We make rehabilitation aids and sell them by catalogue to physiotherapy clinics and to firms that hire equipment to patients at home.
Both ask for a continuous passive motion machine: after surgery the patient sits on it, and it slowly bends and straightens one knee by motor.

1. Volume: 1,500 a year.
2. Motion: from a straight knee to at least 105° of bend, at every leg setting. One bend takes at most 50 s at full speed; slower speeds can be chosen.
3. Loads: either leg, up to 13.5 kg; 1,000 N on the seat; a push of 150 N from the ball of the foot.
4. Fit: the thigh length adjusts by at least 50 mm, the lower leg by 100 mm and the foot's angle by 50°.
5. Size: at most 1.9 m long in use, and 370 mm wide where it lies beside the other leg. For storage it parts into pieces of at most 1.2 m. At most 18 kg in all.
6. Supply: our 24 V DC, 3 A medical adapter with its 5.5 x 2.5 mm barrel plug. At most 50 W.
7. Safety: designed to IEC 60601-1. No trapped fingers. The patient's stop key works even if the software hangs. The leg stays put when power fails. The motion reverses when the leg resists more than a set force.
8. Control: within the patient's reach, with limits set in degrees and the knee angle shown to within 5°.
9. Duty: four hours a day indoors, wiped with disinfectant, never oiled by the patient.
10. Making: we have a general metalworking shop with machining, sheet work, welding, coating and assembly. Regular suppliers cover castings, forgings, extrusions, mouldings in plastic and rubber, woodwork, textiles, springs and electronics.

---

### What a resting leg and a stiff knee ask for

The leg weighs 13.5 kg and the moving frame about 5 kg (estimate), 181 N together. A motor in the base can move it through two links that form an arch over the floor. The arch is flattest with the leg out and the thigh set short, at 26° and 21°. With all the weight at the knee, the foot of the arch needs 181/(tan 26° + tan 21°) ≈ 210 N. Fully folded, with the links at 65° and 50°, it needs 181/(tan 65° - tan 50°) ≈ 190 N to come back.

The structure is sized for a stiff knee at full motor thrust, 495 N, with the resistance taken at the knee. Fully folded at a 355 mm thigh setting, the thigh frame stands at 65° and the line from axle to knee at 50°, so 495 x (tan 65° - tan 50°) ≈ 470 N at the knee stops the carriage. Each hip and knee pivot then carries 495/(2 x cos 65°) ≈ 590 N, and each strut's pivot 495/(2 x cos 50°) ≈ 385 N. At 375 mm the links end at 76° and 59°, and the same sums give 1,020 and 480 N. A screw that runs more freely, at 707 N, adds 43 per cent. The worst position in mid-stroke has still to be worked out.

### Where to put the motor

| Option | At the limits | Verdict |
|---|---|---|
| Motor at the hip pivot | 181 N x 0.317 m = 57 N m | Large gearbox beside the patient's hip |
| Belt-driven carriage | 210 N x 10 mm pulley radius = 2.1 N m | Runs back when power fails |
| Screw-driven carriage | 210 N x 4 mm/(2π x 0.35) = 0.38 N m | Chosen |

A frame on one side only would suit one leg and take 181 N x 131 mm = 24 N m of twist. Two equal frames, 262 mm apart, suit either leg. The seat hooks to the base, so it can't slide away from the machine.

### Straight leg, bent frame

The carriage axle runs 69 mm above the floor for 566 mm, toward hip pivots at 93 mm. The calf link is 453 mm and the thigh 319 to 375 mm. With axle, knee and hip in line, the carriage could no longer lift the knee. The patient's hip lies behind and above the posts, so the leg can be straight while the frame still shows 19 to 23°. That holds for short thigh settings; at 375 mm the frame keeps 35°.

Folded, the frame reaches 131 to 137°. The calf rail sits 20 mm above the knee pivot. In line with it, the rail would run into the thigh rail.

With a short thigh, the full stroke would fold the frame over the patient. A cam on each hip fork therefore trips a switch inside the post at 65°. A hard stop there would be a nip beside the patient, so there is none.

### Screw, guides and pivots

- **Motor:** a 24 V worm gear motor gives 0.9 N m at 200 rpm. On a Tr16 x 4 screw at an assumed 35 per cent efficiency, that is 495 N and 13 mm/s.
- **Holding:** the thread locks itself while friction stays above 4/(π x 14) ≈ 0.09.
- **Screw:** over 674 mm between bearings, its 11.5 mm core buckles at about 3.9 kN. Two 6000 bearings take the thrust and a third floats.
- **Guides:** two hollow 16 mm aluminium shafts carry the carriage on dry plastic bushes. About 100 N at mid-span sags them 1.6 mm if their ends are taken as free to tilt. The axle has 2 mm over the tray's edge. A stiff knee at full thrust would press with up to 495 N x tan 53.5° ≈ 670 N there. That sags them about 11 mm, or 2.7 mm with firmly clamped ends, so the axle would touch the tray: the guides must be stiffer.
- **Pivots:** hip and knee turn on 10 mm shoulder screws, each in two 7 mm plastic bushes: 1,020/(2 x 7 x 10) = 7.3 MPa, dry.
- **Struts:** 480 N x cos 27° x 175 mm/739 mm³ = 101 MPa at the gusset's lower edge.

### Fitting the patient

The thigh bars slide in lined rails and are clamped by an M6 screw a side, over 56 mm. To hold 1,020 N at a friction of 0.15 on two faces, each screw needs about 3.4 kN. The foot arms latch in six holes 23 mm apart. The foot tilts over 60° in slotted discs. A 150 N push 150 mm from the tilt axis puts 22.5 N m on two clamps at 28 mm radius. At a friction of 0.15 on two faces, each bolt needs about 1.3 kN.

The calf cuff slides 90 mm and tilts on light friction pivots, because the patient's knee doesn't follow the frame's.

### Fingers, stop key and wiring

The axle passes through slots in the long cover. At each end of travel the metal ahead stays 25 mm from the axle, and a soft flap closes all but 4 mm of the gap.

The stop key's normally closed contacts open the motor relay's coil circuit without software. The relay holds only while the controller's heartbeat runs. Limit switches act directly on the motor bridge. The bridge caps the current at 2 A, and the motion reverses at the set limit.

The hip switches' leads run inside posts, rails and cross tube. No cable crosses a moving joint.

### Materials and processes at 1,500 a year

| Pieces | Material | Process and what it asks |
|---|---|---|
| Rails, posts, struts, arms | S235 tube, 1 mm wall (posts 2 mm) | Sawn, drilled, welded, powder coated |
| Forks, brackets, hangers, brace | S235 sheet, 1.5 to 2.5 mm | Laser-cut and bent; pivot holes finished in line |
| Covers, tray | Aluminium 5052, 1.2 mm | Laser-cut or punched, bent |
| Foot and cuff cradles | Aluminium 5052, 3 mm | Laser-cut, bent |
| Carriage | Aluminium 6063 | Extruded, bores finished in one set-up |
| Screw blocks | Aluminium 6061 | Milled; one design for both ends |
| Axle | Aluminium 7075 | Turned and milled |
| Foot plate, calf shell, shin plate, controller case | ABS | Injection moulded; draft, slides for strap slots |
| Tube liners; cuff sliders | PA6; acetal | Injection moulded |
| Stop key; slot flaps | Silicone; EPDM | Moulded; die-cut |
| Sling, band, straps | Fabric | Die-cut, sewn |
| Seat board | Plywood, 6 mm | Routed |

Motor, screw set, shafts, bearings, bushes, switches, castors, display and fasteners are bought.

### Assembly and service

The welded frame is coated and bushed, and the hip switches go into its posts. The screw drive is built as a unit with its limit switches and bolted in, followed by motor and board. Calf frames, foot unit and thigh frame go on next, then the fabric and the cuff. The covers follow, and come off with the linkage in place; seat and controller come last. The sockets' leads are long enough for the motor housing to stand beside the frame while plugged in.

### Check against the brief

| Need | Result |
|---|---|
| 1,500 a year | Met by the processes; not costed |
| Straight knee at every setting | **Missed.** Expected at 319 to 330 mm; from about 345 mm the sling props the knee by some degrees |
| 105° of bend | To be tested; frame 131° or more, knee about 120° (estimate) |
| 50 s a bend, slower by choice | Time met as drawn: 566/13.3 = 43 s at rated speed; 50 s leaves about 100 mm for the carriage's longer run, to be checked; slower speeds are left to the controller's software |
| 13.5 kg leg | Thrust met, 495 N against 210 N; the guides sag too far under a stiff knee and must be stiffer; the thigh clamps' grip to be tested |
| 1,000 N on the seat | To be tested; board about 17 MPa |
| 150 N foot push | To be tested, chiefly clamp slip |
| Adjustments | Met: 56 mm, 115 mm, 60° |
| Length, width, storage | Met: 1,698, 328 and 1,024 mm, stored with the carriage at mid-stroke |
| 18 kg | About 15 kg (estimate); to be weighed |
| Adapter, 50 W | Plug met; 24 V x 2 A + 1 W = 49 W without the relay's coil and the regulator's loss, to be measured; above 50 W, the 2 A cap must come down |
| IEC 60601-1, fingers | **Missed** for fingers at the struts and the knee; the rest to be tested. 25 mm gaps provided at the ends of the axle's slots only. The struts' lower ends pass 17 to 20 mm over the side rails, and the frames close on each other at the knee: guards or wider gaps there have to be worked out |
| Stop with hung software | To be tested; the relay's circuit opens without software |
| Leg stays put | To be tested with a greased screw |
| Reversal at a set force | **Missed.** The same current can mean 495 or 707 N |
| Control in reach, limits in degrees | To be tested; a lead about 1.7 m long brings the controller beside the seat, to the hand of a patient who leans back; 1.1 m would end near the hip posts |
| Angle within 5° | **Missed.** Motor turns give the frame's angle, not the knee's |
| Four hours a day, no oiling | Dry bushes and a greased screw; life to be tested |
| Wiping | Coated surfaces wipe clean; plastics, fabric and foam to be tested with the disinfectant; the slots stay open, so no flooding |

Four weak spots still have to be cured:

- Nothing measures the knee itself. Its angle is worked out from motor turns. Tilt sensors must measure it and govern the set limits, each on its own strap round thigh or shin, since the thigh band and a calf shell on its stops follow the frame. The sensors' leads will have to cross moving joints.
- Force is judged by current. At 50 per cent screw efficiency, the same 2 A would push 707 N. A force sensor at the screw's thrust bearings must trigger the reversal at the set force, after the weight's share is taken off, which runs from 210 N against the motor to 190 N with it in one bend. In any case, 495 N on the screw or 2 A must reverse the motion.
- Full extension needs a short thigh setting, even for a long leg. The carriage must run further toward the motor, with its home end set by the thigh frame's angle; how far has to be worked out. The base, the guides and the time for a bend grow with it, and the guides must be stiffer, or their sag takes up the axle's 2 mm over the tray.
- Fingers can be caught between the struts' lower ends and the side rails, and between the frames at the knee. Both places need guards or wider gaps.

I haven't yet put these four changes into the model that follows. All four hold up its release.

design.py (build123d, millimetres) builds the pieces and their assembly, and ends with product, the parts list, where each made piece names the folder of its shop programs. Its other words: bodies: what moves as one, the first standing still; joins: how the copies of a body hold; joints: a tree, each at 0 in the pose drawn; stops: copies that meet at the end of a range; loops: pins that close a linkage; couples: gears, screws, belts and cables; followers: pushed along until they touch; cables: drawn only; order: each copy with the way it comes from, and how far; show: about six seconds of the product at work; bends: pressed aside as the other moves; carries: the load of its use; yearly: how many are made in a year; spec: the ratings, loads, sizes and flows of such a product; drives: what moves each axis; tools: tool points with their payload; unit: two parts of one bought reducer or screw. Part 1 of 4:

FILE: design.py
"""Knee continuous passive motion machine: a screw-driven carriage folds a thigh and a calf frame."""
import math

from build123d import *


SIDES = (-1, 1)  # near side, far side
UP = (Align.CENTER, Align.CENTER, Align.MIN)
DOWN = (Align.CENTER, Align.CENTER, Align.MAX)

# Stock
TUBE, INNER, WALL, BORE_R, ROUND_WALL = 30, 25, 1, 1, 1.2  # square steel tubes, their wall and inside corner; the round tubes' wall
TUBE_R = WALL + BORE_R
PLATE, FORK_T, STRIP, BEND_R = 2.5, 2, 1.5, 2  # steel brackets, forks and strips; their inside bend
SKIN = 1.2  # aluminium covers; also their inside bend
CRADLE_T, CRADLE_R = 3, 4  # aluminium cradles
WEBBING, CLOTH, TAPE = 1.2, 1.5, 1.5  # the webbing is loop-faced, so that hook tape takes hold anywhere on it; nap and hooks are left off
CLEAR = {3: 3.4, 4: 4.5, 5: 5.5, 6: 6.6}  # clearance holes
WASHER_T = 1.6  # M6 and M8 washers
CLINCH = {4: (5.4, 7.9, 2), 5: (6.4, 8.7, 2), 6: (8.7, 11, 4)}  # clinch nuts: hole, body, height

# Base frame
BASE_L, RAIL_Y, RAIL_H, FOOT_H = 970, 131, 20, 5
RAIL_X0, RAIL_Z, DECK = 15, FOOT_H + RAIL_H / 2, FOOT_H + RAIL_H
RAIL_IN, RAIL_OUT = RAIL_Y - TUBE / 2, RAIL_Y + TUBE / 2
POST_X, POST_TOP, POST_WALL = BASE_L - TUBE / 2, 72, 2
MOTOR_CROSS_X, HIP_CROSS_X, HIP_CROSS_W = 178, 876, 60
FEET_X, FEET_Y, FOOT_D = (25, 303, 610, 911), 135, 16
TRAY_SCREW_X, TRAY_SCREW_Z, PLUG_HOLE = (211, 826), RAIL_Z, 10
WAY_X, WAY_D, WAY_ACCESS_Y = 890, 10, 100  # the hip switches' leads run inside posts, rails and cross tube, and come up under the cover
FLOOR_T, FLOOR_Z = 1, FOOT_H + TUBE_R
FLOOR_TOP = FLOOR_Z + FLOOR_T
END_H, END_LEG = 61, 32  # bracket behind the castors
LUG_X, LUG_Z = 865, 36

# Covers and tray
HOOD_H, HOOD_Y, HOOD_R, SHOULDER_X, NECK_X, COVER_Y = 121, 148, 14, 160, 193, 93
COVER_END, COVER_FALL, NOSE_R, SEAM = 905, 1.5, 30, 0.6  # the top falls toward the seat, in degrees
TONGUE_L, TONGUE_W, TONGUE_DIP, TAB_H = 10, 160, 8, 14
SLOT_X, SLOT_TOP, SLOT_R = (221, 815), 81, 8
FINGER_GAP, RUN_OUT_LOW, RUN_OUT_R = 25, 55, 3  # the metal stays this far from the axle on its stops, as IEC 60601-1 asks for a finger
FLAP_T, FLAP_LAP, FLAP_HEM = 1, 2, 12  # the slot's visible ends are soft flaps that hang by their top hem
TRAY_X, TRAY_Z, TRAY_TOP = (195, 845), 5.5, 57
LOUVRE_L, LOUVRE_W, LOUVRE_H = 50, 11, 4.5  # flat-faced hoods of a stock louvre tool
LOUVRE_X, LOUVRE_Z = (51, 117), (54, 74, 94)
CASTOR_Y, CASTOR_Z, CASTOR_OUT, WHEEL_D, WHEEL_W, CASTOR_HOLES = 76, 34, 33, 42, 21, (20, 43)
SOCKET_Y, JACK_Y, SOCKET_Z, SOCKET_HOLE = 14, -21, 53, 12.2

# Screw drive
SCREW_Z, SCREW_D, LEAD, JOURNAL, DRIVE_D = 43, 16, 4, 10, 8  # Tr16 x 4
ROD_Y, ROD_D, ROD_WALL = 55, 16, 3
BLOCK_X, BLOCK_T, BLOCK_W, BLOCK_H = (166, 870), 24, 138, 35  # outer faces of the two blocks
BEARING_D, BEARING_W, BLOCK_BORE = 26, 8, 20  # ball bearing 6000
BLOCK_SCREW_Y, CAP_SCREW_Y, LEDGE_Y, LEDGE_Z, LEDGE_R = 33, 19.5, (20, 46), 50, 3
SWITCH_IN, SWITCH_PITCH = 4.5, 9.5  # the limit switch's holes lie so far behind the block's inner face
BUFFER_Y, BUFFER_Z, BUFFER_H, BUFFER_HEAD = 33, 53, 10, 6  # a stop screw, locked 0.3 beyond the switch's click; the lever then has 0.5 left
CAR_L, CAR_TOP, CAR_WEB, CAR_BOSS_R, CAR_HUB = 70, 18, 16, 14, (24, 15)
NUT_D, NUT_L, NUT_FLANGE, NUT_SCREW_Y, WIPER_T, SCREW_PASS = 24, 30, 6, 18, 5, 19
AXLE_Z, AXLE_D, AXLE_SCREW_Y, AXLE_FLAT = 69, 20, 33, 44
MOTOR_X, MOTOR_BOSS, MOTOR_HOLES = 114.5, 16, [(y, z) for y in (-16, 32) for z in (-17, 17)]
BRACKET_Y, BRACKET_SCREWS, BRACKET_SLOT = (-30, 42), [(138, -22), (138, 32)], 1.2  # slots line the motor up with the screw
COUPLING_X, COUPLING_L, COUPLING_D = 121, 30, 25
BOARD_T, BOARD_AT, BOARD_SIZE, BOARD_HOLES, STANDOFF_H = 1.6, (90, -74), (100, 70), (90, 60), 8
BOARD_PLUGS = {"power": (-42, 12), "pendant": (-24, 28), "encoder": (-2, 28), "motor": (22, 27), "home": (43, 10), "end": (43, -8)}

# Linkage
CARRIAGE_X, STROKE = 787, (235, 801)
HIP = (945, 93)
HIP_LIMIT = 65  # the thigh frame may lean back to this angle above the seat; there a switch in each post ends the stroke
CAM_R, CAM_NECK, CAM_RAMP, ROLLER_AT = 17, 15, (4, 60), -77  # the ramp's length and slope; where the switch's roller lies from the hip, in degrees
CARRIER, CARRIER_W, CARRIER_T, HIP_SWITCH_Z = (8, 67), 20, 4, 61.8
CARRIER_SCREWS, CARRIER_PLAY = [(13, -5.5), (13, 5.5)], 1.5  # wide holes in the post let the switch be set
THIGH_L, THIGH_RANGE = 362.5, (319, 375)  # at its longest, the foot unit clears the cover in every hole and tilt
STRUT_U, STRUT_V, STRUT_TAIL = -402, -209, 24  # the carriage pivot, from the knee: along the calf rail and square to it
PIVOT, BUSH_D, BUSH_FLANGE, END_PLAY = 10, 12, 1, 0.4
AXLE_PIVOT, AXLE_BUSH_D, SLEEVE_WALL = 12, 14, 2  # each pair of bushes sits in a welded sleeve
HIP_FORK_W, HIP_FORK_R, HIP_WEB, HIP_EAR_R = 40, 18, 25, 13
BAR_END, LOCK_AT = 215, 128  # the thigh bar, from the hip
THIGH_RAIL, LOCK_SLOT = (-294, -22), (LOCK_AT - THIGH_RANGE[1], -187)  # from the knee
LINER, LINER_GAP, LINER_PLAY = (0.5, 150), 14, 0.3  # from the rail's mouth; between the two halves; to the inner member
LINER_GLUE, LINER_SLACK, LINER_R = 0.1, 0.15, 1.8  # room behind the web, beside the lips and in the tube's corners
LINER_FLARE, LINER_LEAD_IN, PIP_AT, PIP_D, PIP_HOLE = 0.1, 0.4, 140, 5, 5.5
BRACE_X, BRACE_W, BRACE_SAG = -136, 46, 50
SKID_W, SKID_T, SKID_HOOK = 30, 1.5, 6
SLING_X, LOOP_X, LOOP_W, LOOP_TAPE = (-256, -32), (-237, -64), 38, 25
SLING_SAG = 15  # at its hip edge
SLING_FALL, SLING_WALL, SLING_R = 11.5, 45, 75  # as it hangs under a thigh, down to just over the brace: slopes of floor and walls, and the radius between them
SLING_NOTCH = (85, 80)  # frees the hollow of the knee and the cuff's end: depth and half width
BAND_RISE, BAND_R, BAND_SLITS, BAND_SLIT_W, BAND_HEM = 85, 140, 10, 4, 30
CALF_RAIL, CALF_V, KNEE_R, KNEE_RIB = (-417, -36), 20, 15, 7
CALF_HOLES, CALF_PITCH, CALF_SET, BUTTON_D = [-221 + 23 * k for k in range(6)], 23, 3, 6
HANGER_U, HANGER_L, HANGER_Y, HANGER_LOW, HANGER_SLOT = -255, 150, 100, -28, (104, 11)

# Calf cuff, about its pivot
CUFF_AT, CUFF_TILT = (-228, -15), 23
SHELL_X, SHELL_R, SHELL_C, SHELL_TOP, SHELL_T, SHELL_FLARE, SHELL_LIP, SHELL_CORNER = (-48, 172), 66, 22, 56, 3, 6, 7, 55
CUFF_FLOOR, CUFF_W, CUFF_BOSSES = -52, 50, [(x, y) for x in (-14, 14) for y in (-24, 24)]
SLIDER, SLIDER_T, SLIDER_KEY, SLIDER_PLAY = (28, 22), 2.5, 14, 0.2  # its block; the straight length of the key that runs in the hanger's slot
JOURNAL_D, JOURNAL_L, FRICTION_T = 8, 10, 2  # the bolt is tightened on a steel sleeve, which turns in the slider and sets the spring's length
CUFF_Y, WIDE_WASHER = HANGER_Y - SLIDER_T - WASHER_T, 18
SPRING_FITTED = JOURNAL_L - SLIDER_T - STRIP - FRICTION_T - WASHER_T  # 5.8 when free, so it presses with 65 N: the cuff slides under 65 N
STOP_SLEEVE_D, STOP_SLEEVE_L = 10, 10
CUFF_STOP = (-17, HANGER_LOW - CUFF_AT[1] - STOP_SLEEVE_D / 2)  # this nylon sleeve comes up under the hanger when the cuff lies level
PAD_T, STRAP_W, CALF_STRAP_X, STRAP_SLOT_Z, STRAP_SLOT = 5, 30, (61, 101), 23.5, (33, 5)
SHIN_X, SHIN_Y, SHIN_R, SHIN_C, SHIN_T, SHIN_ARC, SHIN_FLARE, SHIN_SLOTS = (-10, 186), 54, 50, 27, 2.5, 55, 18, (26, 144)
SHIN_SLOT, SHIN_SLOT_Y, SHIN_BRIDGE, SHIN_BRIDGE_H = (32, 7), 18, (39, 38), 4  # the crest is raised between each pair of slots
SHIN_PAD_T, RING_WIRE, RING_PITCH = 4, 3, 21
CALF_RING, CALF_RING_TILT = (-58.3, 54), 35
STRAP_SEWN = 22  # the lap of a strap's fixed end; its free end lies back over the whole arch
PAD_TAPE_L = 50  # hook tape under each strap keeps shin plate and instep pad in place

# Foot unit, about its cross tube: x toward the knee, z toward the toes
FOOT_U, FOOT_TILT = -483, 5.5
ARM_END, FOOT_AXLE_D, FOOT_AXLE_Y = 353, 22, 130
CHEEK_Y, CHEEK_R, CHEEK_TIP, DISC_Y, DISC_R = 54, 40, 104, 60, 40
CLAMP_R, CLAMP_AT, CLAMP_SLOT, DRAG_AT, RIB_AT = 28, 228, (195, 255), 150, 122  # radius, then degrees
SOLE_X, HEEL_X, SOLE_KINK, SOLE_T, RIM_H, RIM_T = 22, 37, (38, 66), 3, 20, 4
SOLE_Y, HEEL_Y, HEEL_Z, RIM_END, TOE_Z, TOE_CORNER = 59.5, 51, -48, 14, 209, 188
SOLE_RIBS, RIB_R, RIM_SEAMS, SOLE_HOLES, FOOT_STRAP_Z, FOOT_STRAP_Y = (110, 166), 400, (26, 53), (88, 116, 144), (86, 130), 48
SOLE_LAND_Y, SOLE_LAND_H = 22, 1
LAND_HOLES, LAND_HOLE_D = [(30, 48), (40, 48), (40, 101.5)], 3
CRADLE_X, SOLE_BOSSES = 27, [(y, z) for y in (-30, 30) for z in (-32, 24)]
CATCH_X, CATCH_Y, CATCH_Z, CATCH_W, CATCH_LEAN = (4, 8), 51, 94.5, 6, 1  # a ledge inside the rim, over which each cheek's tip is hooked
CATCH_PLAY, CATCH_ROOM, CATCH_R = 0.5, 0.8, 1.5  # behind the tip, beside it, and the corners of tip and window
HEEL_RIBS, HEEL_RIB_Z, HEEL_RIB_T = (-18, 0, 18), (-40, 16), 1.5  # they bear on the cradle's web
HEEL_REST_Z, HEEL_REST_X, HEEL_REST_Y, HEEL_PAD_T = -54, 128, (32, 45), 3
INSTEP_X, INSTEP_R, INSTEP_T, INSTEP_Z = 42, 42, 2, (56, 148)
FOOT_RING, FOOT_RING_TILT = (44, -50.2), 17

# Seat
SEAT_X, SEAT_Y, SEAT_Z, SEAT_TOP, SEAT_R, SEAT_EDGE = (974, 1544, 1644), (138, 204), 7, 38, 16, 5
PLY, VINYL, SEAT_WRAP = 6, 1, 22
SEAT_BAR_Z, SEAT_BAR_Y, SEAT_PIN_D, SEAT_PIN_L, HOOK_T, HOOK_PLAY = 32.5, 109.5, 10, 8, 5, 0.4
SEAT_NOTCH = (12, 8)  # in the bar's lower wall, so that it passes the pins however far off centre: width, length
SEAT_STRAP_Y, SEAT_STRAP_W, SEAT_SCREW_X, SEAT_HEAD_D = 80, 32, (1008, 1044), 7.4
SEAT_FEET = [(x, s * y) for x, y in ((1010, 45), (1130, 90), (1340, 110), (1580, 130)) for s in SIDES]

# Controller, about the middle of its parting: x down the panel's slope, z out of the panel
BOX_AT, BOX_TILT, BOX_L, BOX_W, BOX_R = (1250, -275, 36), 18.5, 148, 118, 10
BOX_T, LID_H, BOX_BAND, BOX_STEP, FILM_T, FILM_IN = 2.2, 9, 8, 2, 0.2, 6
BOX_SCREWS = [(x, y) for x in (-49, 58) for y in (-50.5, 50.5)]
PANEL_BOARD, PANEL_BOARD_X, PANEL_HOLES = (74, 84), 26, [(x, y) for x in (-6, 44) for y in (-36, 36)]
TACT_H, KEY_GAP, KEY_HOLE = 13, 0.4, 14  # the switches of keys and stop, the air over them, and the film's free span
PANEL_BOARD_Z = LID_H - FILM_T - KEY_GAP - TACT_H - BOARD_T
LCD_X, LCD_OPENING, LCD_WINDOW, WINDOW_T = -33, (26, 73), (30, 77), 1  # for the standard 1602 display module
KEYS, SOUNDER, SOUND_HOLE = [(x, y) for x in (6, 23) for y in (-22, 0, 22)], (47, -22), 3
STOP_X, STOP_D, PANEL_PLUG, LCD_PLUG = 47, 20, (58, 24), (-6, -22)
LEAD_D, GROMMET_D = 4.5, 8

CALF_LINK = math.hypot(STRUT_U, STRUT_V)
SPAN = math.hypot(CARRIAGE_X - HIP[0], AXLE_Z - HIP[1])
THIGH_ANGLE = 180 + math.degrees(math.atan2(HIP[1] - AXLE_Z, HIP[0] - CARRIAGE_X) - math.acos((SPAN**2 + THIGH_L**2 - CALF_LINK**2) / (2 * SPAN * THIGH_L)))
KNEE = (HIP[0] + THIGH_L * math.cos(math.radians(THIGH_ANGLE)), HIP[1] + THIGH_L * math.sin(math.radians(THIGH_ANGLE)))
CALF_ANGLE = math.degrees(math.atan2(KNEE[1] - AXLE_Z, KNEE[0] - CARRIAGE_X) - math.atan2(-STRUT_V, -STRUT_U))
BAR = Location((HIP[0], 0, HIP[1]), (0, -THIGH_ANGLE, 0))
THIGH = BAR * Pos(THIGH_L, 0, 0)
CALF = Location((KNEE[0], 0, KNEE[1]), (0, -CALF_ANGLE, 0))
CUFF = CALF * Location((CUFF_AT[0], 0, CUFF_AT[1]), (0, -CUFF_TILT, 0))
ARM = CALF * Pos(FOOT_U, 0, CALF_V)
FOOT = ARM * Rot(0, -FOOT_TILT, 0)
CAR = Pos(CARRIAGE_X, 0, SCREW_Z)
BLOCKS = [Pos(BLOCK_X[0], 0, SCREW_Z), Location((BLOCK_X[1], 0, SCREW_Z), (0, 0, 180))]
BOX = Location(BOX_AT, (0, BOX_TILT, 0))


# ---------------------------------------------------------------- sketching aids

def polar(radius, degrees, about=(0, 0)):
    return (about[0] + radius * math.cos(math.radians(degrees)), about[1] + radius * math.sin(math.radians(degrees)))


def on(point, way, x=None):
    """A place with its z axis along way."""
    return Plane(origin=point, z_dir=way, x_dir=x).location


def run(nodes, shift=0, closed=False):
    """Straights and arcs round nodes (x, y, radius), as a belt runs round pulleys: a positive radius turns left, 0 is a corner."""
    pairs = list(zip(nodes, nodes[1:] + nodes[:1] if closed else nodes[1:]))
    ways = [math.degrees(math.atan2(b[1] - a[1], b[0] - a[0]) - math.asin((b[2] - a[2]) / math.dist(a[:2], b[:2]))) for a, b in pairs]
    touch = lambda node, way: polar(node[2] - shift, way - 90, node)
    spans = []
    for k, ((a, b), way) in enumerate(zip(pairs, ways)):
        spans.append((touch(a, way), touch(b, way)))
        if b[2] and (closed or k < len(pairs) - 1):
            after = ways[(k + 1) % len(ways)]
            turn = (after - way) % math.copysign(360, b[2])
            spans.append((touch(b, way), touch(b, way + turn / 2), touch(b, after)))
    return spans


def face_of(spans):
    with BuildSketch() as sketch:
        with BuildLine():
            for span in spans:
                Line(*span) if len(span) == 2 else ThreePointArc(*span)
        make_face()
    return sketch.sketch


def outline(*nodes):
    """A closed outline, anticlockwise round its nodes."""
    return face_of(run(list(nodes), closed=True))


def strip(thick, *nodes):
    """The section of a bent strip whose middle line runs round the nodes."""
    left, right = run(list(nodes), thick / 2), run(list(nodes), -thick / 2)
    return face_of([*right, (right[-1][-1], left[-1][-1]), *[span[::-1] for span in left[::-1]], (left[0][0], right[0][0])])


def rounded(*points, closed=False):
    """Nodes for a line through points (x, y, radius of the corner there)."""
    nodes = []
    for k, (x, y, radius) in enumerate(points):
        if not radius:
            nodes.append((x, y, 0))
            continue
        before, after = points[k - 1], points[(k + 1) % len(points)]
        way = math.degrees(math.atan2(y - before[1], x - before[0]))
        turn = (math.degrees(math.atan2(after[1] - y, after[0] - x)) - way + 180) % 360 - 180
        radius = math.copysign(radius, turn)
        nodes.append((*polar(radius / math.cos(math.radians(turn / 2)), way + turn / 2 + 90, (x, y)), radius))
    return nodes


def channel(width, back, tips, thick, bend):
    """A U section, width across its outside in y, from its back to the tips of its legs in x."""
    y, x, r = (width - thick) / 2, back + math.copysign(thick / 2, tips - back), bend + thick / 2
    return strip(thick, *rounded((tips, y, 0), (x, y, r), (x, -y, r), (tips, -y, 0)))


def tube(wide, high, start, end, wall=WALL):
    """A box tube along x, wide in y and high in z."""
    with BuildPart() as part:
        with BuildSketch(Plane.YZ.offset(start)):
            RectangleRounded(wide, high, wall + BORE_R)
            RectangleRounded(wide - 2 * wall, high - 2 * wall, BORE_R, mode=Mode.SUBTRACT)
        extrude(amount=end - start)
    return part.part


def turned(*profile):
    """A round piece about z from its half section (radius, z)."""
    with BuildPart() as part:
        with BuildSketch(Plane.XZ):
            with BuildLine():
                Polyline(*profile, close=True)
            make_face()
        revolve(axis=Axis.Z)
    return part.part


def ring(bore, outside, high):
    return turned((bore / 2, 0), (outside / 2, 0), (outside / 2, high), (bore / 2, high))


SLEEVE_PLAY, SLEEVE_LEAD_IN = 0.1, 0.3


def sleeve_hole(bush):
    return bush + 2 * SLEEVE_WALL + SLEEVE_PLAY


def sleeve(bush, length):
    """Seats two bushes over their whole length: welded through both walls, dressed flush and then reamed."""
    with BuildPart() as part:
        Cylinder(bush / 2 + SLEEVE_WALL, length)
        Hole(bush / 2)
        chamfer(part.edges().filter_by(GeomType.CIRCLE).group_by(SortBy.RADIUS)[0], SLEEVE_LEAD_IN)
    return part.part


# ---------------------------------------------------------------- base frame

def make_side_rail():
    with BuildPart() as rail:
        add(tube(TUBE, RAIL_H, RAIL_X0, POST_X - TUBE / 2))
        with Locations(*[on((x, 0, TRAY_SCREW_Z - RAIL_Z), (0, 1, 0)) for x in TRAY_SCREW_X]):
            Hole(PLUG_HOLE / 2)  # the driver reaches the tray's screws through these
        with Locations(on((WAY_X, TUBE / 2, 0), (0, 1, 0))):
            Hole(WAY_D / 2, 2 * WALL)
    return rail.part


BLOCK_ON_CROSS = (BLOCK_X[0] + BLOCK_T / 2 - MOTOR_CROSS_X, BLOCK_X[1] - BLOCK_T / 2 - HIP_CROSS_X)
ACCESS_D = 19


def cross_tube(wide, off_middle):
    with BuildPart() as cross:
        add(tube(wide, RAIL_H, -RAIL_IN, RAIL_IN))
        with Locations(*[(s * BLOCK_SCREW_Y, -off_middle, 0) for s in SIDES]):
            Cylinder(CLEAR[6] / 2, RAIL_H, align=UP, mode=Mode.SUBTRACT)
            Cylinder(ACCESS_D / 2, RAIL_H, align=DOWN, mode=Mode.SUBTRACT)  # screw and washer pass the lower wall
    return cross.part


def make_motor_cross_tube():
    return cross_tube(TUBE, BLOCK_ON_CROSS[0])


def make_hip_cross_tube():
    with BuildPart() as cross:
        add(cross_tube(HIP_CROSS_W, BLOCK_ON_CROSS[1]))
        with Locations((0, HIP_CROSS_X - WAY_X, RAIL_H / 2)):
            Hole(WAY_D / 2, 2 * WALL)
        with Locations(*[(s * WAY_ACCESS_Y, HIP_CROSS_X - WAY_X, 0) for s in SIDES]):
            Cylinder(ACCESS_D / 2, RAIL_H, align=DOWN, mode=Mode.SUBTRACT)  # the rails' cable bushes go in here, and the leads are drawn round the corner
    return cross.part


def make_hip_post():
    with BuildPart() as post:
        add(tube(TUBE, TUBE, FOOT_H, POST_TOP, POST_WALL))
        with Locations((SEAT_BAR_Z, 0, 0)):
            Cylinder(SEAT_PIN_D / 2, TUBE, align=UP, mode=Mode.SUBTRACT)
        with Locations(*CARRIER_SCREWS):
            Cylinder((4 + CARRIER_PLAY) / 2, TUBE, align=UP, mode=Mode.SUBTRACT)
        with Locations(on((RAIL_Z, 0, 0), (0, 1, 0))):
            Hole(WAY_D / 2)  # the lead is drawn into the rail through these
    return post.part


def make_post_cap():
    """Stiffens the post's foot and takes the pull of the rail's lower wall; the hip switch goes up through its notch."""
    with BuildPart() as cap:
        with BuildSketch():
            RectangleRounded(TUBE - 2 * POST_WALL, TUBE - 2 * POST_WALL, BORE_R + 0.5)
            with Locations((0, 1)):
                RectangleRounded(CARRIER_W + 1, TUBE, BORE_R, align=(Align.CENTER, Align.MAX), mode=Mode.SUBTRACT)
        extrude(amount=STRIP)
    return cap.part


CARRIER_TAPS = {4: CARRIER_SCREWS, 2: [(HIP_SWITCH_Z, s * SWITCH_PITCH / 2) for s in SIDES]}


def make_switch_carrier():
    """Stands inside the post, against its inner wall, and holds the hip switch under the cam."""
    with BuildPart() as carrier:
        with Locations((CARRIER[0], 0, 0)):
            Box(CARRIER[1] - CARRIER[0], CARRIER_W, CARRIER_T, align=(Align.MIN, Align.CENTER, Align.CENTER))
        for d, places in CARRIER_TAPS.items():
            with Locations(*places):
                Hole(d / 2)  # tapped
    return carrier.part


def make_seat_pin():
    with BuildPart() as pin:
        Cylinder(SEAT_PIN_D / 2, SEAT_PIN_L, align=UP)
    return pin.part


HIP_BRACKET_W, HIP_BRACKET_BACK = HIP_FORK_W - 2 * (FORK_T + BUSH_FLANGE + END_PLAY), -18


def make_hip_bracket():
    low, back, front = POST_TOP - HIP[1], HIP_BRACKET_BACK, BASE_L - HIP[0]
    with BuildPart() as bracket:
        with BuildSketch(Plane.XY.offset(low)):
            add(channel(HIP_BRACKET_W, back, front, FORK_T, BEND_R))
        extrude(amount=HIP_EAR_R - low)
        with BuildSketch(Plane.XZ):
            add(outline((back, low, 0), (front, low, 0), (front, -14, 0), (0, 0, HIP_EAR_R), (-HIP_EAR_R + 0.5, -8, 0), (back, -8, 0)))
            Circle(sleeve_hole(BUSH_D) / 2, mode=Mode.SUBTRACT)
        extrude(amount=HIP_BRACKET_W, both=True, mode=Mode.INTERSECT)
        with Locations(*[on((back + FORK_T, s * 6, low + 6.5), (1, 0, 0)) for s in SIDES]):
            Hole(1.5, FORK_T + 1)  # the welding jig's pins
    return bracket.part


def make_hip_sleeve():
    return sleeve(BUSH_D, HIP_BRACKET_W)


CASTOR_SCREWS = [(s * CASTOR_Y + a * CASTOR_HOLES[0] / 2, CASTOR_Z + b * CASTOR_HOLES[1] / 2) for s in SIDES for a in SIDES for b in SIDES]


def make_end_bracket():
    with BuildPart() as bracket:
        with BuildSketch(Plane.XY.offset(FOOT_H)):
            add(channel(2 * RAIL_IN, SKIN, SKIN + END_LEG, PLATE, BEND_R))
        extrude(amount=END_H)
        with BuildSketch(Plane.YZ):
            with Locations((0, FOOT_H + END_H)):
                RectangleRounded(110, 2 * (END_H - 22), 8)  # room for the sockets
            with Locations(*CASTOR_SCREWS):
                Circle(CLINCH[4][0] / 2)
        extrude(amount=SKIN + PLATE, mode=Mode.SUBTRACT)
        with BuildSketch(Plane.XZ):  # the legs taper above the rails
            Polygon((SKIN + END_LEG, DECK + 2), (SKIN + END_LEG, FOOT_H + END_H), (SKIN + 12, FOOT_H + END_H), align=None)
        extrude(amount=RAIL_IN, both=True, mode=Mode.SUBTRACT)
    return bracket.part


STANDOFFS = [(BOARD_AT[0] + a * BOARD_HOLES[0] / 2, BOARD_AT[1] + b * BOARD_HOLES[1] / 2) for a in SIDES for b in SIDES]


def make_motor_floor():
    x0, x1, x2, y = SKIN + PLATE, SKIN + END_LEG + 0.5, MOTOR_CROSS_X - TUBE / 2, RAIL_IN - PLATE
    with BuildPart() as floor:
        with BuildSketch():
            add(outline(*rounded((x0, -y, 3), (x2, -RAIL_IN, 0), (x2, RAIL_IN, 0), (x0, y, 3))))
            with Locations(((x0 + x2) / 2, 0)):
                Rectangle(x2 - x0, 2 * y, mode=Mode.INTERSECT)
            with Locations(((x1 + x2) / 2, 0)):
                Rectangle(x2 - x1, 2 * RAIL_IN)
            with Locations(*STANDOFFS):
                Circle(4.2 / 2, mode=Mode.SUBTRACT)
            with Locations(*BRACKET_SCREWS):
                Circle(CLINCH[5][0] / 2, mode=Mode.SUBTRACT)
            with Locations((MOTOR_X + MOTOR_CAN[0], 78)):
                with GridLocations(10, 0, 6, 1):
                    SlotOverall(50, 4, rotation=90, mode=Mode.SUBTRACT)  # air rises through these past the motor
        extrude(amount=FLOOR_T)
    return floor.part


def make_cover_lug():
    with BuildPart() as lug:
        with BuildSketch(Plane.YZ):
            add(strip(PLATE, *rounded((-16, PLATE / 2, 0), (-PLATE / 2, PLATE / 2, BEND_R + PLATE / 2), (-PLATE / 2, LUG_Z - DECK + 8, 0))))
        extrude(amount=10, both=True)
        with Locations(on((0, 0, LUG_Z - DECK), (0, 1, 0))):
            Hole(CLINCH[4][0] / 2)
    return lug.part


def make_cover_tab():
    start, end, low, high = MOTOR_CROSS_X + TUBE / 2, TRAY_SCREW_X[0] + 8, TRAY_SCREW_Z - TAB_H / 2, TRAY_SCREW_Z + TAB_H / 2
    with BuildPart() as tab:
        with BuildSketch():
            add(outline(*rounded((start, low, 0), (end, low, 3), (end, high, 3), (start, high, 0))))
            with Locations((TRAY_SCREW_X[0], TRAY_SCREW_Z)):
                Circle(CLINCH[4][0] / 2, mode=Mode.SUBTRACT)
        extrude(amount=STRIP)
    return tab.part


# ---------------------------------------------------------------- covers and tray

def housing_line(inset):
    """Corners of the motor housing's plan, so far inside its outer face."""
    slant = math.atan2(HOOD_Y - COVER_Y, NECK_X - SHOULDER_X)
    half = [(NECK_X - inset * math.sin(slant), COVER_Y - inset * math.cos(slant), 0),
            (SHOULDER_X - inset * math.tan(slant / 2), HOOD_Y - inset, 2 * SKIN - inset),
            (inset, HOOD_Y - inset, HOOD_R - inset)]
    return half + [(x, -y, r) for x, y, r in half[::-1]]


SKIRT_END = SHOULDER_X - 4  # from here on the housing's wall stands above the rails


def louvre():
    """A hood that is cut along its lower edge, on a wall whose outside is the xy plane."""
    with BuildPart() as hood:
        with BuildSketch(Plane.YZ):
            Polygon((-LOUVRE_W / 2, 0), (LOUVRE_W / 2, 0), (-LOUVRE_W / 2, LOUVRE_H), align=None)
        extrude(amount=LOUVRE_L / 2, both=True)
        with BuildSketch(Plane.XZ):
            Trapezoid(LOUVRE_L, LOUVRE_H, 45, align=(Align.CENTER, Align.MIN))
        extrude(amount=LOUVRE_W, both=True, mode=Mode.INTERSECT)
        with BuildSketch(Plane.XY.offset(-SKIN)):
            Rectangle(LOUVRE_L, LOUVRE_W)
        extrude(amount=SKIN)
    return hood.part


def make_housing_wall():
    louvres = [on((x, s * HOOD_Y, z), (0, s, 0), (-s, 0, 0)) for s in SIDES for x in LOUVRE_X for z in LOUVRE_Z]
    with BuildPart() as wall:
        with BuildSketch(Plane.XY.offset(FOOT_H)):
            add(strip(SKIN, *rounded(*housing_line(SKIN / 2))))
        extrude(amount=HOOD_H - SKIN - FOOT_H)
        with Locations((SKIRT_END, 0, DECK + 0.5)):
            Box(NECK_X, 3 * HOOD_Y, DECK, align=(Align.MIN, Align.CENTER, Align.MAX), mode=Mode.SUBTRACT)
        with BuildSketch(Plane.YZ):
            with Locations(*CASTOR_SCREWS):
                Circle(CLEAR[4] / 2)
            with Locations((SOCKET_Y, SOCKET_Z), (JACK_Y, SOCKET_Z)):
                Circle(SOCKET_HOLE / 2)
        extrude(amount=SKIN, mode=Mode.SUBTRACT)
        with Locations(*louvres):
            add(louvre())
        with Locations(*[place * Pos(0, 0, -SKIN) for place in louvres]):
            add(louvre(), mode=Mode.SUBTRACT)
    return wall.part


def make_housing_lid():
    with BuildPart() as lid:
        with BuildSketch():
            add(outline(*rounded(*housing_line(0))))
        extrude(amount=SKIN)
    return lid.part


def make_housing_tongue():
    """Slips under the long cover and closes the seam."""
    knee = (NECK_X - 5, HOOD_H - 1.5 * SKIN)
    with BuildPart() as tongue:
        with BuildSketch(Plane.XZ):
            add(strip(SKIN, *rounded((knee[0] - 12, knee[1], 0), (*knee, 1.5 * SKIN), (*polar(TONGUE_L + 5, -TONGUE_DIP, knee), 0))))
        extrude(amount=TONGUE_W / 2, both=True)
    return tongue.part


COVER_TOP = Plane(Location((NECK_X, 0, HOOD_H), (0, COVER_FALL, 0)))
NOSE_X = COVER_END - NOSE_R
NOSE_Z = HOOD_H - (NOSE_X - NECK_X) * math.tan(math.radians(COVER_FALL)) - NOSE_R / math.cos(math.radians(COVER_FALL))
COVER_FLAT = COVER_TOP.to_local_coords(Vector(NOSE_X, 0, NOSE_Z)).X - 4  # length of the folded edges


RUN_OUT_X = [x + s * (AXLE_D / 2 + FINGER_GAP) for s, x in zip(SIDES, STROKE)]


def make_long_cover():
    low, fold, relief = TRAY_Z + 2.5, 2 * SKIN, 2 * SKIN + 0.2
    slot_end = lambda k: [(SLOT_X[k], low, 0), (SLOT_X[k], RUN_OUT_LOW, 0), (RUN_OUT_X[k], RUN_OUT_LOW, RUN_OUT_R), (RUN_OUT_X[k], SLOT_TOP, RUN_OUT_R)]
    top = lambda x, under=0: tuple(COVER_TOP.from_local_coords((x, 0, -under)))[::2]
    with BuildPart() as cover:
        with BuildSketch(Plane(COVER_TOP.origin, x_dir=-COVER_TOP.z_dir, z_dir=COVER_TOP.x_dir).offset(-5)):
            add(channel(2 * COVER_Y, 0, HOOD_H, SKIN, SKIN))
        extrude(amount=COVER_END)
        with BuildSketch(Plane.XZ):
            add(outline(*rounded((NECK_X + SEAM, HOOD_H + 1, 0), (NECK_X + SEAM, low, 0), *slot_end(0), *slot_end(1)[::-1],
                                 (TRAY_X[1], low, 0), (TRAY_X[1], DECK + 0.3, 0), (COVER_END, DECK + 0.3, 0), (COVER_END, top(COVER_END - NECK_X, relief)[1], NOSE_R - relief),
                                 (*top(COVER_FLAT, relief), 0), (*top(COVER_FLAT, -1), 0))))
            with Locations((TRAY_SCREW_X[1], TRAY_SCREW_Z)):
                Circle(CLINCH[4][0] / 2, mode=Mode.SUBTRACT)
            with Locations((TRAY_SCREW_X[0], TRAY_SCREW_Z), (LUG_X, LUG_Z)):
                Circle(CLEAR[4] / 2, mode=Mode.SUBTRACT)
        extrude(amount=HOOD_Y, both=True, mode=Mode.INTERSECT)
        with BuildSketch(Plane.XZ):  # the top runs on as the nose, between the sides
            add(strip(SKIN, (*top(COVER_FLAT, SKIN / 2), 0), (NOSE_X, NOSE_Z, SKIN / 2 - NOSE_R), (COVER_END - SKIN / 2, DECK + 0.3, 0)))
        extrude(amount=COVER_Y - fold, both=True)
    return cover.part


def make_slot_flap():
    """Closes a run-out of the slot from inside, and folds away before a finger that the axle pushes against it."""
    back, low, top = RUN_OUT_X[0] - SLOT_X[0] - FLAP_LAP, RUN_OUT_LOW - FLAP_LAP, SLOT_TOP + FLAP_HEM
    with BuildPart() as flap:
        with BuildSketch():
            add(outline(*rounded((back, low, 0), (0, low, 0), (0, SLOT_TOP, SLOT_R), (FLAP_HEM, SLOT_TOP, 0), (FLAP_HEM, top, 0), (back, top, 0))))
        extrude(amount=FLAP_T)
    return flap.part


TRAY_Y = COVER_Y + SKIN


def make_tray():
    with BuildPart() as tray:
        with BuildSketch(Plane((TRAY_X[0], 0, 0), x_dir=(0, 0, 1), z_dir=(1, 0, 0))):
            add(channel(2 * TRAY_Y, TRAY_Z, TRAY_TOP, SKIN, SKIN))
        extrude(amount=TRAY_X[1] - TRAY_X[0])
        with Locations(*[on((x, 0, TRAY_SCREW_Z), (0, 1, 0)) for x in TRAY_SCREW_X]):
            Hole(CLEAR[4] / 2)
    return tray.part


# ---------------------------------------------------------------- screw drive

BLOCK_LOW, LEDGE = DECK - SCREW_Z, LEDGE_Z - SCREW_Z
SWITCH_Y = sum(LEDGE_Y) / 2
BLOCK_TAPS = [*[((BLOCK_T / 2, s * BLOCK_SCREW_Y, BLOCK_LOW), (0, 0, 1), 6, 13) for s in SIDES],  # mouth, way in, thread, depth
              *[((BLOCK_T / 2, s * ROD_Y, BLOCK_LOW + BLOCK_H), (0, 0, -1), 5, 12) for s in SIDES],
              *[((BLOCK_T - SWITCH_IN, -SWITCH_Y + s * SWITCH_PITCH / 2, LEDGE), (0, 0, -1), 2, 7) for s in SIDES],
              *[((0, s * CAP_SCREW_Y, 0), (1, 0, 0), 4, 9) for s in SIDES]]
LEAD_IN = 0.5


def tap_drill_depth(thread, depth):
    return depth + thread / 2


def tapped(thread, depth):
    """A blind tapped hole down from z = 0, with the rest of its tap drill."""
    core, deep = (thread - PITCH[thread]) / 2, tap_drill_depth(thread, depth)
    return turned((0, 0), (thread / 2, 0), (thread / 2, -depth), (core, -depth), (core, -deep), (0, -deep - 0.6 * core))


def bore(d, depth):
    """A seat down from z = 0, with its lead-in."""
    return turned((0, 0), (d / 2 + LEAD_IN, 0), (d / 2, -LEAD_IN), (d / 2, -depth), (0, -depth))


PITCH = {2: 0.4, 3: 0.5, 4: 0.7, 5: 0.8, 6: 1, 8: 1.25}


def make_screw_block():
    """Carries the screw's bearings, the guide shafts, a limit switch and a buffer; the same at both ends."""
    with BuildPart() as block:
        with Locations((0, 0, BLOCK_LOW)):
            Box(BLOCK_T, BLOCK_W, BLOCK_H, align=(Align.MIN, Align.CENTER, Align.MIN))
        with BuildSketch(Plane.YZ):
            with Locations((-SWITCH_Y, LEDGE)):
                RectangleRounded(LEDGE_Y[1] - LEDGE_Y[0], BLOCK_H, LEDGE_R, align=(Align.CENTER, Align.MIN))
            Circle(BLOCK_BORE / 2)
        extrude(amount=BLOCK_T, mode=Mode.SUBTRACT)
        with Locations(on((0, 0, 0), (-1, 0, 0))):
            add(bore(BEARING_D, 2 * BEARING_W), mode=Mode.SUBTRACT)
        with Locations(*[on((0, s * ROD_Y, 0), (-1, 0, 0)) for s in SIDES]):
            add(bore(ROD_D, BLOCK_T), mode=Mode.SUBTRACT)
        for mouth, way, thread, depth in BLOCK_TAPS:
            with Locations(on(mouth, -Vector(way))):
                add(tapped(thread, depth), mode=Mode.SUBTRACT)
        with Locations(on((0, BUFFER_Y, BUFFER_Z - SCREW_Z), (-1, 0, 0))):
            Hole(6 / 2, BLOCK_T)  # tapped M6 for the buffer
    return block.part


def make_bearing_cap():
    with BuildPart() as cap:
        with BuildSketch():
            add(outline((CAP_SCREW_Y, 0, 6.5), (0, 0, 16), (-CAP_SCREW_Y, 0, 6.5), (0, 0, 16)))
            Circle(BLOCK_BORE / 2 + 0.5, mode=Mode.SUBTRACT)
            with GridLocations(2 * CAP_SCREW_Y, 0, 2, 1):
                Circle(CLEAR[4] / 2, mode=Mode.SUBTRACT)
        extrude(amount=PLATE)
    return cap.part


ROD_BUSH_D, ROD_BUSH_L = 18, 17
NUT_TAP = (5, 12)  # thread, depth


def carriage_section():
    """The extruded section: a hub for the nut and a boss for each shaft, under a flat top for the axle."""
    (hub_y, hub_low), under = CAR_HUB, CAR_TOP - CAR_WEB
    half = [(hub_y, -hub_low, 4), (hub_y, under, 3), (ROD_Y - CAR_BOSS_R, under, 3), (ROD_Y - CAR_BOSS_R, -CAR_BOSS_R, 12), (ROD_Y + CAR_BOSS_R, -CAR_BOSS_R, 13),
            (ROD_Y + CAR_BOSS_R, CAR_BOSS_R, 13), (AXLE_FLAT - 0.1, CAR_BOSS_R, 1), (AXLE_FLAT - 0.1, CAR_TOP, 1)]
    return outline(*rounded(*half, *[(-y, z, r) for y, z, r in half[::-1]]))


def make_carriage():
    with BuildPart() as carriage:
        with BuildSketch(Plane.YZ):
            add(carriage_section())
        extrude(amount=CAR_L / 2, both=True)
        with Locations(on((CAR_L / 2, 0, 0), (1, 0, 0))):
            add(bore(NUT_D, NUT_L + WIPER_T), mode=Mode.SUBTRACT)  # the wiper lies between the nut and this seat's floor
            Hole(SCREW_PASS / 2)
        with Locations(*[on((a * CAR_L / 2, s * ROD_Y, 0), (a, 0, 0)) for a in SIDES for s in SIDES]):
            add(bore(ROD_BUSH_D, CAR_L / 2), mode=Mode.SUBTRACT)
        with Locations(*[on((CAR_L / 2, s * NUT_SCREW_Y, 0), (1, 0, 0)) for s in SIDES]):
            add(tapped(*NUT_TAP), mode=Mode.SUBTRACT)
        with Locations(*[(0, s * AXLE_SCREW_Y, CAR_TOP) for s in SIDES]):
            Hole(6 / 2, CAR_WEB)  # tapped M6
    return carriage.part


AXLE_SHOULDER = RAIL_Y - INNER / 2 - BUSH_FLANGE - END_PLAY
AXLE_NUT_Y, AXLE_END = 2 * RAIL_Y - AXLE_SHOULDER, 157.5
AXLE_SEAT, AXLE_SPOT, AXLE_SPOT_D = AXLE_Z - SCREW_Z - CAR_TOP, 5, 11  # its flat and its counterbores' floors, from the axis
AXLE_JOURNAL, AXLE_RELIEF_D, AXLE_RELIEF_W = AXLE_PIVOT - 0.04, 6.2, 2
AXLE_PILOT = AXLE_NUT_Y + 1.2  # a plain 8 mm pilot centres the washer on the journal's shoulder; the M8 nuts are tightened to 8 N m
AXLE_PROFILE = [(3.2, AXLE_END), (4, AXLE_END - 0.8), (4, AXLE_PILOT + AXLE_RELIEF_W), (AXLE_RELIEF_D / 2, AXLE_PILOT + AXLE_RELIEF_W), (AXLE_RELIEF_D / 2, AXLE_PILOT), (4, AXLE_PILOT), (4, AXLE_NUT_Y),
                (AXLE_JOURNAL / 2 - 0.3, AXLE_NUT_Y), (AXLE_JOURNAL / 2, AXLE_NUT_Y - 0.3), (AXLE_JOURNAL / 2, AXLE_SHOULDER), (AXLE_D / 2 - 0.5, AXLE_SHOULDER), (AXLE_D / 2, AXLE_SHOULDER - 0.5)]


def make_axle():
    with BuildPart() as axle:
        add(turned((0, AXLE_END), *AXLE_PROFILE, *[(r, -z) for r, z in AXLE_PROFILE[::-1]], (0, -AXLE_END)))
        with Locations((0, -AXLE_SEAT, 0)):
            Box(AXLE_D, AXLE_D, 2 * AXLE_FLAT, align=(Align.CENTER, Align.MAX, Align.CENTER), mode=Mode.SUBTRACT)  # sits across the carriage's top
        with Locations(*[on((0, AXLE_D / 2, s * AXLE_SCREW_Y), (0, 1, 0)) for s in SIDES]):
            CounterBoreHole(CLEAR[6] / 2, AXLE_SPOT_D / 2, AXLE_D / 2 - AXLE_SPOT, AXLE_D)
    return axle.part


def make_motor_bracket():
    with BuildPart() as bracket:
        with BuildSketch(Plane.XZ.offset(-BRACKET_Y[1])):
            add(strip(PLATE, *rounded((MOTOR_X + PLATE / 2, SCREW_Z + 25, 0), (MOTOR_X + PLATE / 2, FLOOR_TOP + PLATE / 2, BEND_R + PLATE / 2), (MOTOR_X + 34, FLOOR_TOP + PLATE / 2, 0))))
        extrude(amount=BRACKET_Y[1] - BRACKET_Y[0])
        with BuildSketch(Plane.YZ.offset(MOTOR_X)):
            with Locations((0, SCREW_Z)):
                SlotCenterToCenter(BRACKET_SLOT, MOTOR_BOSS + 0.3, rotation=90)
                with Locations(*MOTOR_HOLES):
                    SlotCenterToCenter(BRACKET_SLOT, CLEAR[4], rotation=90)
        extrude(amount=PLATE, mode=Mode.SUBTRACT)
        with BuildSketch(Plane.XY.offset(FLOOR_TOP)):
            with Locations(*BRACKET_SCREWS):
                SlotCenterToCenter(BRACKET_SLOT, CLEAR[5], rotation=90)
        extrude(amount=PLATE, mode=Mode.SUBTRACT)
    return bracket.part


def make_felt_wiper():
    return ring(SCREW_D, NUT_D, WIPER_T)


def make_motor_board():
    with BuildPart() as board:
        with BuildSketch():
            RectangleRounded(*BOARD_SIZE, 2)
            with GridLocations(*BOARD_HOLES, 2, 2):
                Circle(3.2 / 2, mode=Mode.SUBTRACT)
        extrude(amount=BOARD_T)
    return board.part


# ---------------------------------------------------------------- thigh

PIVOT_HOLE = 10.05
KNEE_LUG_W = TUBE - 2 * (FORK_T + BUSH_FLANGE + END_PLAY)


def fork(width, back, tips, side_view, hole):
    """A folded fork with its pivot at the origin; side_view is the outline of its ears."""
    with BuildPart() as part:
        with BuildSketch():
            add(channel(width, back, tips, FORK_T, BEND_R))
        extrude(amount=2 * TUBE, both=True)
        with BuildSketch(Plane.XZ):
            add(side_view)
            Circle(hole / 2, mode=Mode.SUBTRACT)
        extrude(amount=width, both=True, mode=Mode.INTERSECT)
    return part.part


def make_hip_fork():
    return fork(HIP_FORK_W, HIP_WEB, -HIP_FORK_R - 1, outline((HIP_WEB, -HIP_FORK_R, 0), (HIP_WEB, HIP_FORK_R, 0), (0, 0, HIP_FORK_R)), PIVOT_HOLE)


def make_hip_cam():
    """Hooks round the hip's sleeve from the fork's web; its ramp trips the switch in the post."""
    tip_at, far = ROLLER_AT - HIP_LIMIT, 2 * CAM_R
    tip, ramp = polar(CAM_R, tip_at), tip_at - 90 - CAM_RAMP[1]
    with BuildPart() as cam:
        with BuildSketch():
            Circle(CAM_R)
            Polygon((0, 0), polar(CAM_RAMP[0], ramp, tip), polar(-far, ramp, tip), (far, -far), (far, 0), align=None, mode=Mode.INTERSECT)
            fillet(vertices().sort_by_distance(tip)[0], 1)
            Rectangle(HIP_WEB - FORK_T, CAM_NECK, align=(Align.MIN, Align.MAX))
            Circle(BUSH_D / 2 + SLEEVE_WALL + 1.5, mode=Mode.SUBTRACT)
        extrude(amount=PLATE)
    return cam.part


RIVET_NUT_D = 9


def make_thigh_bar():
    with BuildPart() as bar:
        add(tube(INNER, INNER, HIP_WEB, BAR_END))
        with Locations((LOCK_AT, 0, 0)):
            Cylinder(RIVET_NUT_D / 2, INNER, align=UP, mode=Mode.SUBTRACT)
    return bar.part


def lined_tube(start, end):
    """A rail with a hole in two walls for the liners' pips. It is welded over a copper mandrel, which keeps its bore to size."""
    with BuildPart() as rail:
        add(tube(TUBE, TUBE, start, end))
        with Locations(on((start + PIP_AT, 0, 0), (0, 1, 0))):
            Hole(PIP_HOLE / 2)
    return rail.part


def make_thigh_rail():
    with BuildPart() as rail:
        add(lined_tube(*THIGH_RAIL))
        with BuildSketch():
            with Locations((sum(LOCK_SLOT) / 2, 0)):
                SlotCenterToCenter(LOCK_SLOT[1] - LOCK_SLOT[0], CLEAR[6])
        extrude(amount=TUBE, mode=Mode.SUBTRACT)
    return rail.part


LINER_IN, LINER_BACK, LINER_SIDE = INNER / 2 + LINER_PLAY, TUBE / 2 - WALL - LINER_GLUE, TUBE / 2 - WALL - LINER_SLACK


def liner_block(side, back, radius):
    """What lies inside one face of the liner, from its web to the tips of its lips, which flare for draft."""
    tip = LINER_GAP / 2
    wide = side + LINER_FLARE
    with BuildPart() as block:
        with BuildSketch(Plane.YZ.offset(LINER[0])):
            add(outline(*rounded((tip, -wide, 0), (back, -side, radius), (back, side, radius), (tip, wide, 0))))
        extrude(amount=LINER[1] - LINER[0])
    return block.part


def make_tube_liner():
    """One of two halves, which are laid against opposite walls; the tube's seam, the rivet nut and the snap button run between them."""
    with BuildPart() as liner:
        add(liner_block(LINER_SIDE - LINER_FLARE, LINER_BACK, LINER_R))
        add(liner_block(LINER_IN, LINER_IN, 0.6), mode=Mode.SUBTRACT)
        mouth = liner.edges(Select.LAST).group_by(Axis.X)[0]
        chamfer(mouth.filter_by(lambda edge: edge.center().Y > LINER_GAP / 2 + 1), LINER_LEAD_IN)
        with Locations(on((PIP_AT, LINER_BACK, 0), (0, 1, 0))):
            Cylinder(PIP_D / 2, WALL, align=UP)  # stands in the rail's hole, so that the liner can't drag out
    return liner.part


def make_knee_lug():
    back, half = THIGH_RAIL[1], TUBE / 2
    return fork(KNEE_LUG_W, back, 14, outline((back, half, 0), (back, -half, 0), (back + 7, -half, 0), (0, 0, 12), (back + 7, half, 0)), sleeve_hole(BUSH_D))


def make_knee_sleeve():
    return sleeve(BUSH_D, KNEE_LUG_W)

def bow(y_end, y_bend, z_end, z_mid, small, straight=4):
    """Nodes of a strip that lies flat at z_end outside y_bend, turns over a small radius and bows out to z_mid."""
    way, sag = math.copysign(1, z_mid - z_end), abs(z_mid - z_end)
    big = (y_bend**2 + sag**2 - 2 * sag * small - straight**2) / (2 * sag)
    edge = z_end + way * small
    return [(-y_end, z_end, 0), (-y_bend, edge, way * small), (0, z_mid - way * big, -way * big), (y_bend, edge, way * small), (y_end, z_end, 0)]


def make_thigh_brace():
    with BuildPart() as brace:
        with BuildSketch(Plane.YZ):
            add(strip(STRIP, *bow(RAIL_Y + 8, RAIL_IN, TUBE / 2 + STRIP / 2, BRACE_SAG, BEND_R + STRIP / 2, 12)))
        extrude(amount=BRACE_W / 2, both=True)
    return brace.part


def make_brace_skid():
    """Hooks round the brace's knee edge. A cuff that the leg hasn't lifted rides on it from 120 degrees of the frame on, and is tipped up by 15 degrees at most."""
    edge, over, r = BRACE_W / 2, BRACE_SAG + (STRIP + SKID_T) / 2, 1.5 * SKID_T
    with BuildPart() as skid:
        with BuildSketch(Plane.XZ):
            add(strip(SKID_T, (-edge, over, 0), (edge, over - r, -r), (edge - SKID_HOOK, over - 2 * r, 0)))
        extrude(amount=SKID_W / 2, both=True)
    return skid.part


SLING_Z = -TUBE / 2 - WEBBING - CLOTH / 2
SLING_FLOOR = Plane(Location((SLING_X[0], 0, SLING_SAG - CLOTH / 2), (0, -SLING_FALL, 0)))


def sling_form():
    """The room that the sling holds: two flat hems, two slanted walls, and a floor that falls toward the knee, so that the thigh lies low and the leg straight."""
    hem, fold, edge, over = SLING_Z - CLOTH / 2, RAIL_IN - 1, RAIL_OUT - 1, 5
    half = [(edge, hem - over, 0), (edge, hem, 0), (fold, hem, 4 + CLOTH / 2)]
    with BuildPart() as form:
        with BuildSketch(Plane.YZ.offset(SLING_X[0] - over)):
            add(outline(*rounded(*half, (0, hem + fold * math.tan(math.radians(SLING_WALL)), 0), *[(-y, z, r) for y, z, r in half[::-1]])))
        extrude(amount=SLING_X[1] - SLING_X[0] + 2 * over)
        split(bisect_by=SLING_FLOOR, keep=Keep.BOTTOM)
        fillet(form.faces().filter_by(SLING_FLOOR)[0].edges().filter_by(Axis.Y, reverse=True), SLING_R)
        with BuildSketch():
            with Locations((sum(SLING_X) / 2, 0)):
                Rectangle(SLING_X[1] - SLING_X[0], 2 * RAIL_OUT)
            with Locations((SLING_X[1], 0)):
                Ellipse(*SLING_NOTCH, mode=Mode.SUBTRACT)
        extrude(amount=RAIL_OUT, both=True, mode=Mode.INTERSECT)
    return form.part


def make_thigh_sling():
    with BuildPart() as sling:
        add(Solid.thicken(Shell(sling_form().faces().filter_by(lambda face: face.normal_at().Z > 0.1)), CLOTH))
    return sling.part


LOOP_UNDER = (TUBE / 2 + TAPE + WEBBING / 2, TUBE / 2 + 2 * TAPE + 1.5 * WEBBING)  # its two ends, over the rail's tape and over its own tab


def make_sling_loop():
    """Goes round the rail, and its ends lap under it."""
    a, slack, r = TUBE / 2 + WEBBING / 2, 3.5, TUBE_R + WEBBING / 2  # the lock screw's head passes under its outer side
    first, second = LOOP_UNDER
    with BuildPart() as loop:
        with BuildSketch(Plane.YZ):
            add(strip(WEBBING, *rounded((a, first, 0), (-a, first, r), (-a, -a, r), (a + slack, -a, r), (a + slack, second, r), (-a + 1, second, 0))))
        extrude(amount=LOOP_W / 2, both=True)
    return loop.part


def band_line(out=0):
    """Nodes of the band's section, so far outside its middle."""
    foot, small = SLING_Z - CLOTH - TAPE, 3
    centre = foot - BAND_RISE + BAND_R
    heel = math.sqrt((BAND_R - small) ** 2 + BAND_HEM**2 - (centre - foot + small) ** 2)
    half = [(RAIL_IN + 1, foot + out, 0), (heel, foot - small, -small - out)]
    return [*half, (0, centre, -BAND_R - out), *[(-y, z, r) for y, z, r in half[::-1]]]


def make_thigh_band():
    """An arch of ribbons between two flat hems."""
    line = band_line()
    centre = line[2][1]
    y, z = run(line)[2][1]  # where the hem meets the arch
    out = math.degrees(math.atan2(z - centre, y))
    end = polar(BAND_SLIT_W, out + 90, (y, z))
    half = [polar(-5, out, end), polar(5, out, end), (2 * BAND_R, centre - 2 * BAND_R)]
    pitch = (SLING_X[1] - SLING_X[0] + BAND_SLIT_W) / (BAND_SLITS + 1)
    with BuildPart() as band:
        with BuildSketch(Plane.YZ.offset(SLING_X[0])):
            add(strip(CLOTH, *line))
        extrude(amount=SLING_X[1] - SLING_X[0])
        for x in (SLING_X[0] - BAND_SLIT_W / 2 + k * pitch for k in range(1, BAND_SLITS + 1)):
            with BuildSketch(Plane.YZ.offset(x)):
                Polygon(*half[::-1], *[(-a, b) for a, b in half], align=None)
            extrude(amount=BAND_SLIT_W / 2, both=True, mode=Mode.SUBTRACT)
            with Locations(*[on((x, s * end[0], end[1]), (0, s * y, z - centre)) for s in SIDES]):
                Cylinder(BAND_SLIT_W / 2, 3 * CLOTH, mode=Mode.SUBTRACT)
    return band.part


# ---------------------------------------------------------------- calf

CALF_LOW, CALF_TOP = CALF_V - TUBE / 2, CALF_V + TUBE / 2
KNEE_CREST = (-9, CALF_TOP)


def make_calf_rail():
    with BuildPart() as rail:
        add(lined_tube(*CALF_RAIL))
        with Locations(*[(u, 0, 0) for u in CALF_HOLES]):
            Cylinder((BUTTON_D + 0.5) / 2, TUBE, align=UP, mode=Mode.SUBTRACT)
    return rail.part


def make_strut():
    with BuildPart() as strut:
        add(tube(INNER, INNER, -STRUT_TAIL, CALF_LOW - STRUT_V))
        Hole(sleeve_hole(AXLE_BUSH_D) / 2)
    return strut.part


def make_strut_sleeve():
    return sleeve(AXLE_BUSH_D, INNER)


def make_gusset():
    u = CALF_RAIL[0]
    with BuildPart() as gusset:
        with BuildSketch():
            add(outline(*rounded((u, CALF_LOW, 0), (u, CALF_LOW - 39, 2), (u + 34, CALF_LOW - 39, 8), (u + 59, CALF_LOW, 0))))
        extrude(amount=PLATE)
    return gusset.part


KNEE_SLANT = math.degrees(math.atan2(-KNEE_CREST[1], -KNEE_CREST[0]) + math.asin(KNEE_R / math.hypot(*KNEE_CREST)))


def make_knee_fork():
    back = CALF_RAIL[1]
    crest = rounded((back, CALF_TOP, 0), (*KNEE_CREST, 12), (*polar(20, KNEE_SLANT, KNEE_CREST), 0))[1]
    with BuildSketch() as ear:
        add(outline((back, CALF_TOP, 0), (back, CALF_LOW, 0), (-23, CALF_LOW - 7, -7), (0, 0, KNEE_R), (crest[0], crest[1], 12)))
        with Locations((-24, 15), (-10, 25)):
            Circle(2, mode=Mode.SUBTRACT)  # the welding jig's pins
    return fork(TUBE, back, KNEE_R + 1, ear.sketch, PIVOT_HOLE)


def make_knee_cap():
    """Closes the fork's top against fingers, and stiffens its back."""
    z = CALF_TOP - STRIP / 2
    crest = (KNEE_CREST[0] + STRIP / 2 * math.tan(math.radians(KNEE_SLANT / 2)), z)
    with BuildPart() as cap:
        with BuildSketch(Plane.XZ):
            add(strip(STRIP, *rounded((CALF_RAIL[1] + FORK_T, z, 0), (*crest, 12 - STRIP / 2), (*polar(24, KNEE_SLANT, crest), 0))))
        extrude(amount=TUBE / 2 - FORK_T, both=True)
        fillet(cap.edges().filter_by(Axis.Z).group_by(Axis.X)[0], BEND_R)
    return cap.part


def make_knee_rib():
    """Stiffens the lower edge of the fork's back."""
    with BuildPart() as rib:
        with BuildSketch():
            Rectangle(KNEE_RIB, TUBE - 2 * FORK_T, align=(Align.MIN, Align.CENTER))
            fillet(vertices().group_by(Axis.X)[0], BEND_R)
        extrude(amount=FORK_T)
    return rib.part


def make_cuff_hanger():
    y, z = HANGER_Y + STRIP / 2, CALF_TOP - TUBE_R - STRIP / 2 + 1
    with BuildPart() as hanger:
        with BuildSketch(Plane.YZ):
            add(strip(STRIP, *rounded((y, HANGER_LOW, 0), (y, z, BEND_R + STRIP / 2), (RAIL_IN, z, 0))))
        extrude(amount=HANGER_L / 2, both=True)
        fillet(hanger.edges().filter_by(Axis.Y).group_by(Axis.Z)[0], 6)
        with BuildSketch(Plane.XZ):
            with Locations((0, CUFF_AT[1])):
                SlotCenterToCenter(*HANGER_SLOT)
        extrude(amount=-RAIL_IN, mode=Mode.SUBTRACT)
    return hanger.part


# ---------------------------------------------------------------- calf cuff

def make_cuff_slider():
    """The cuff's bearing: its key runs in the hanger's slot, and the pivot's sleeve turns in its bore."""
    with BuildPart() as slider:
        with BuildSketch():
            RectangleRounded(*SLIDER, 3)
        extrude(amount=-SLIDER_T, taper=1)
        with BuildSketch():
            SlotCenterToCenter(SLIDER_KEY, HANGER_SLOT[1] - 2 * SLIDER_PLAY)
        extrude(amount=STRIP - SLIDER_PLAY)
        Hole((JOURNAL_D + SLIDER_PLAY) / 2)
    return slider.part
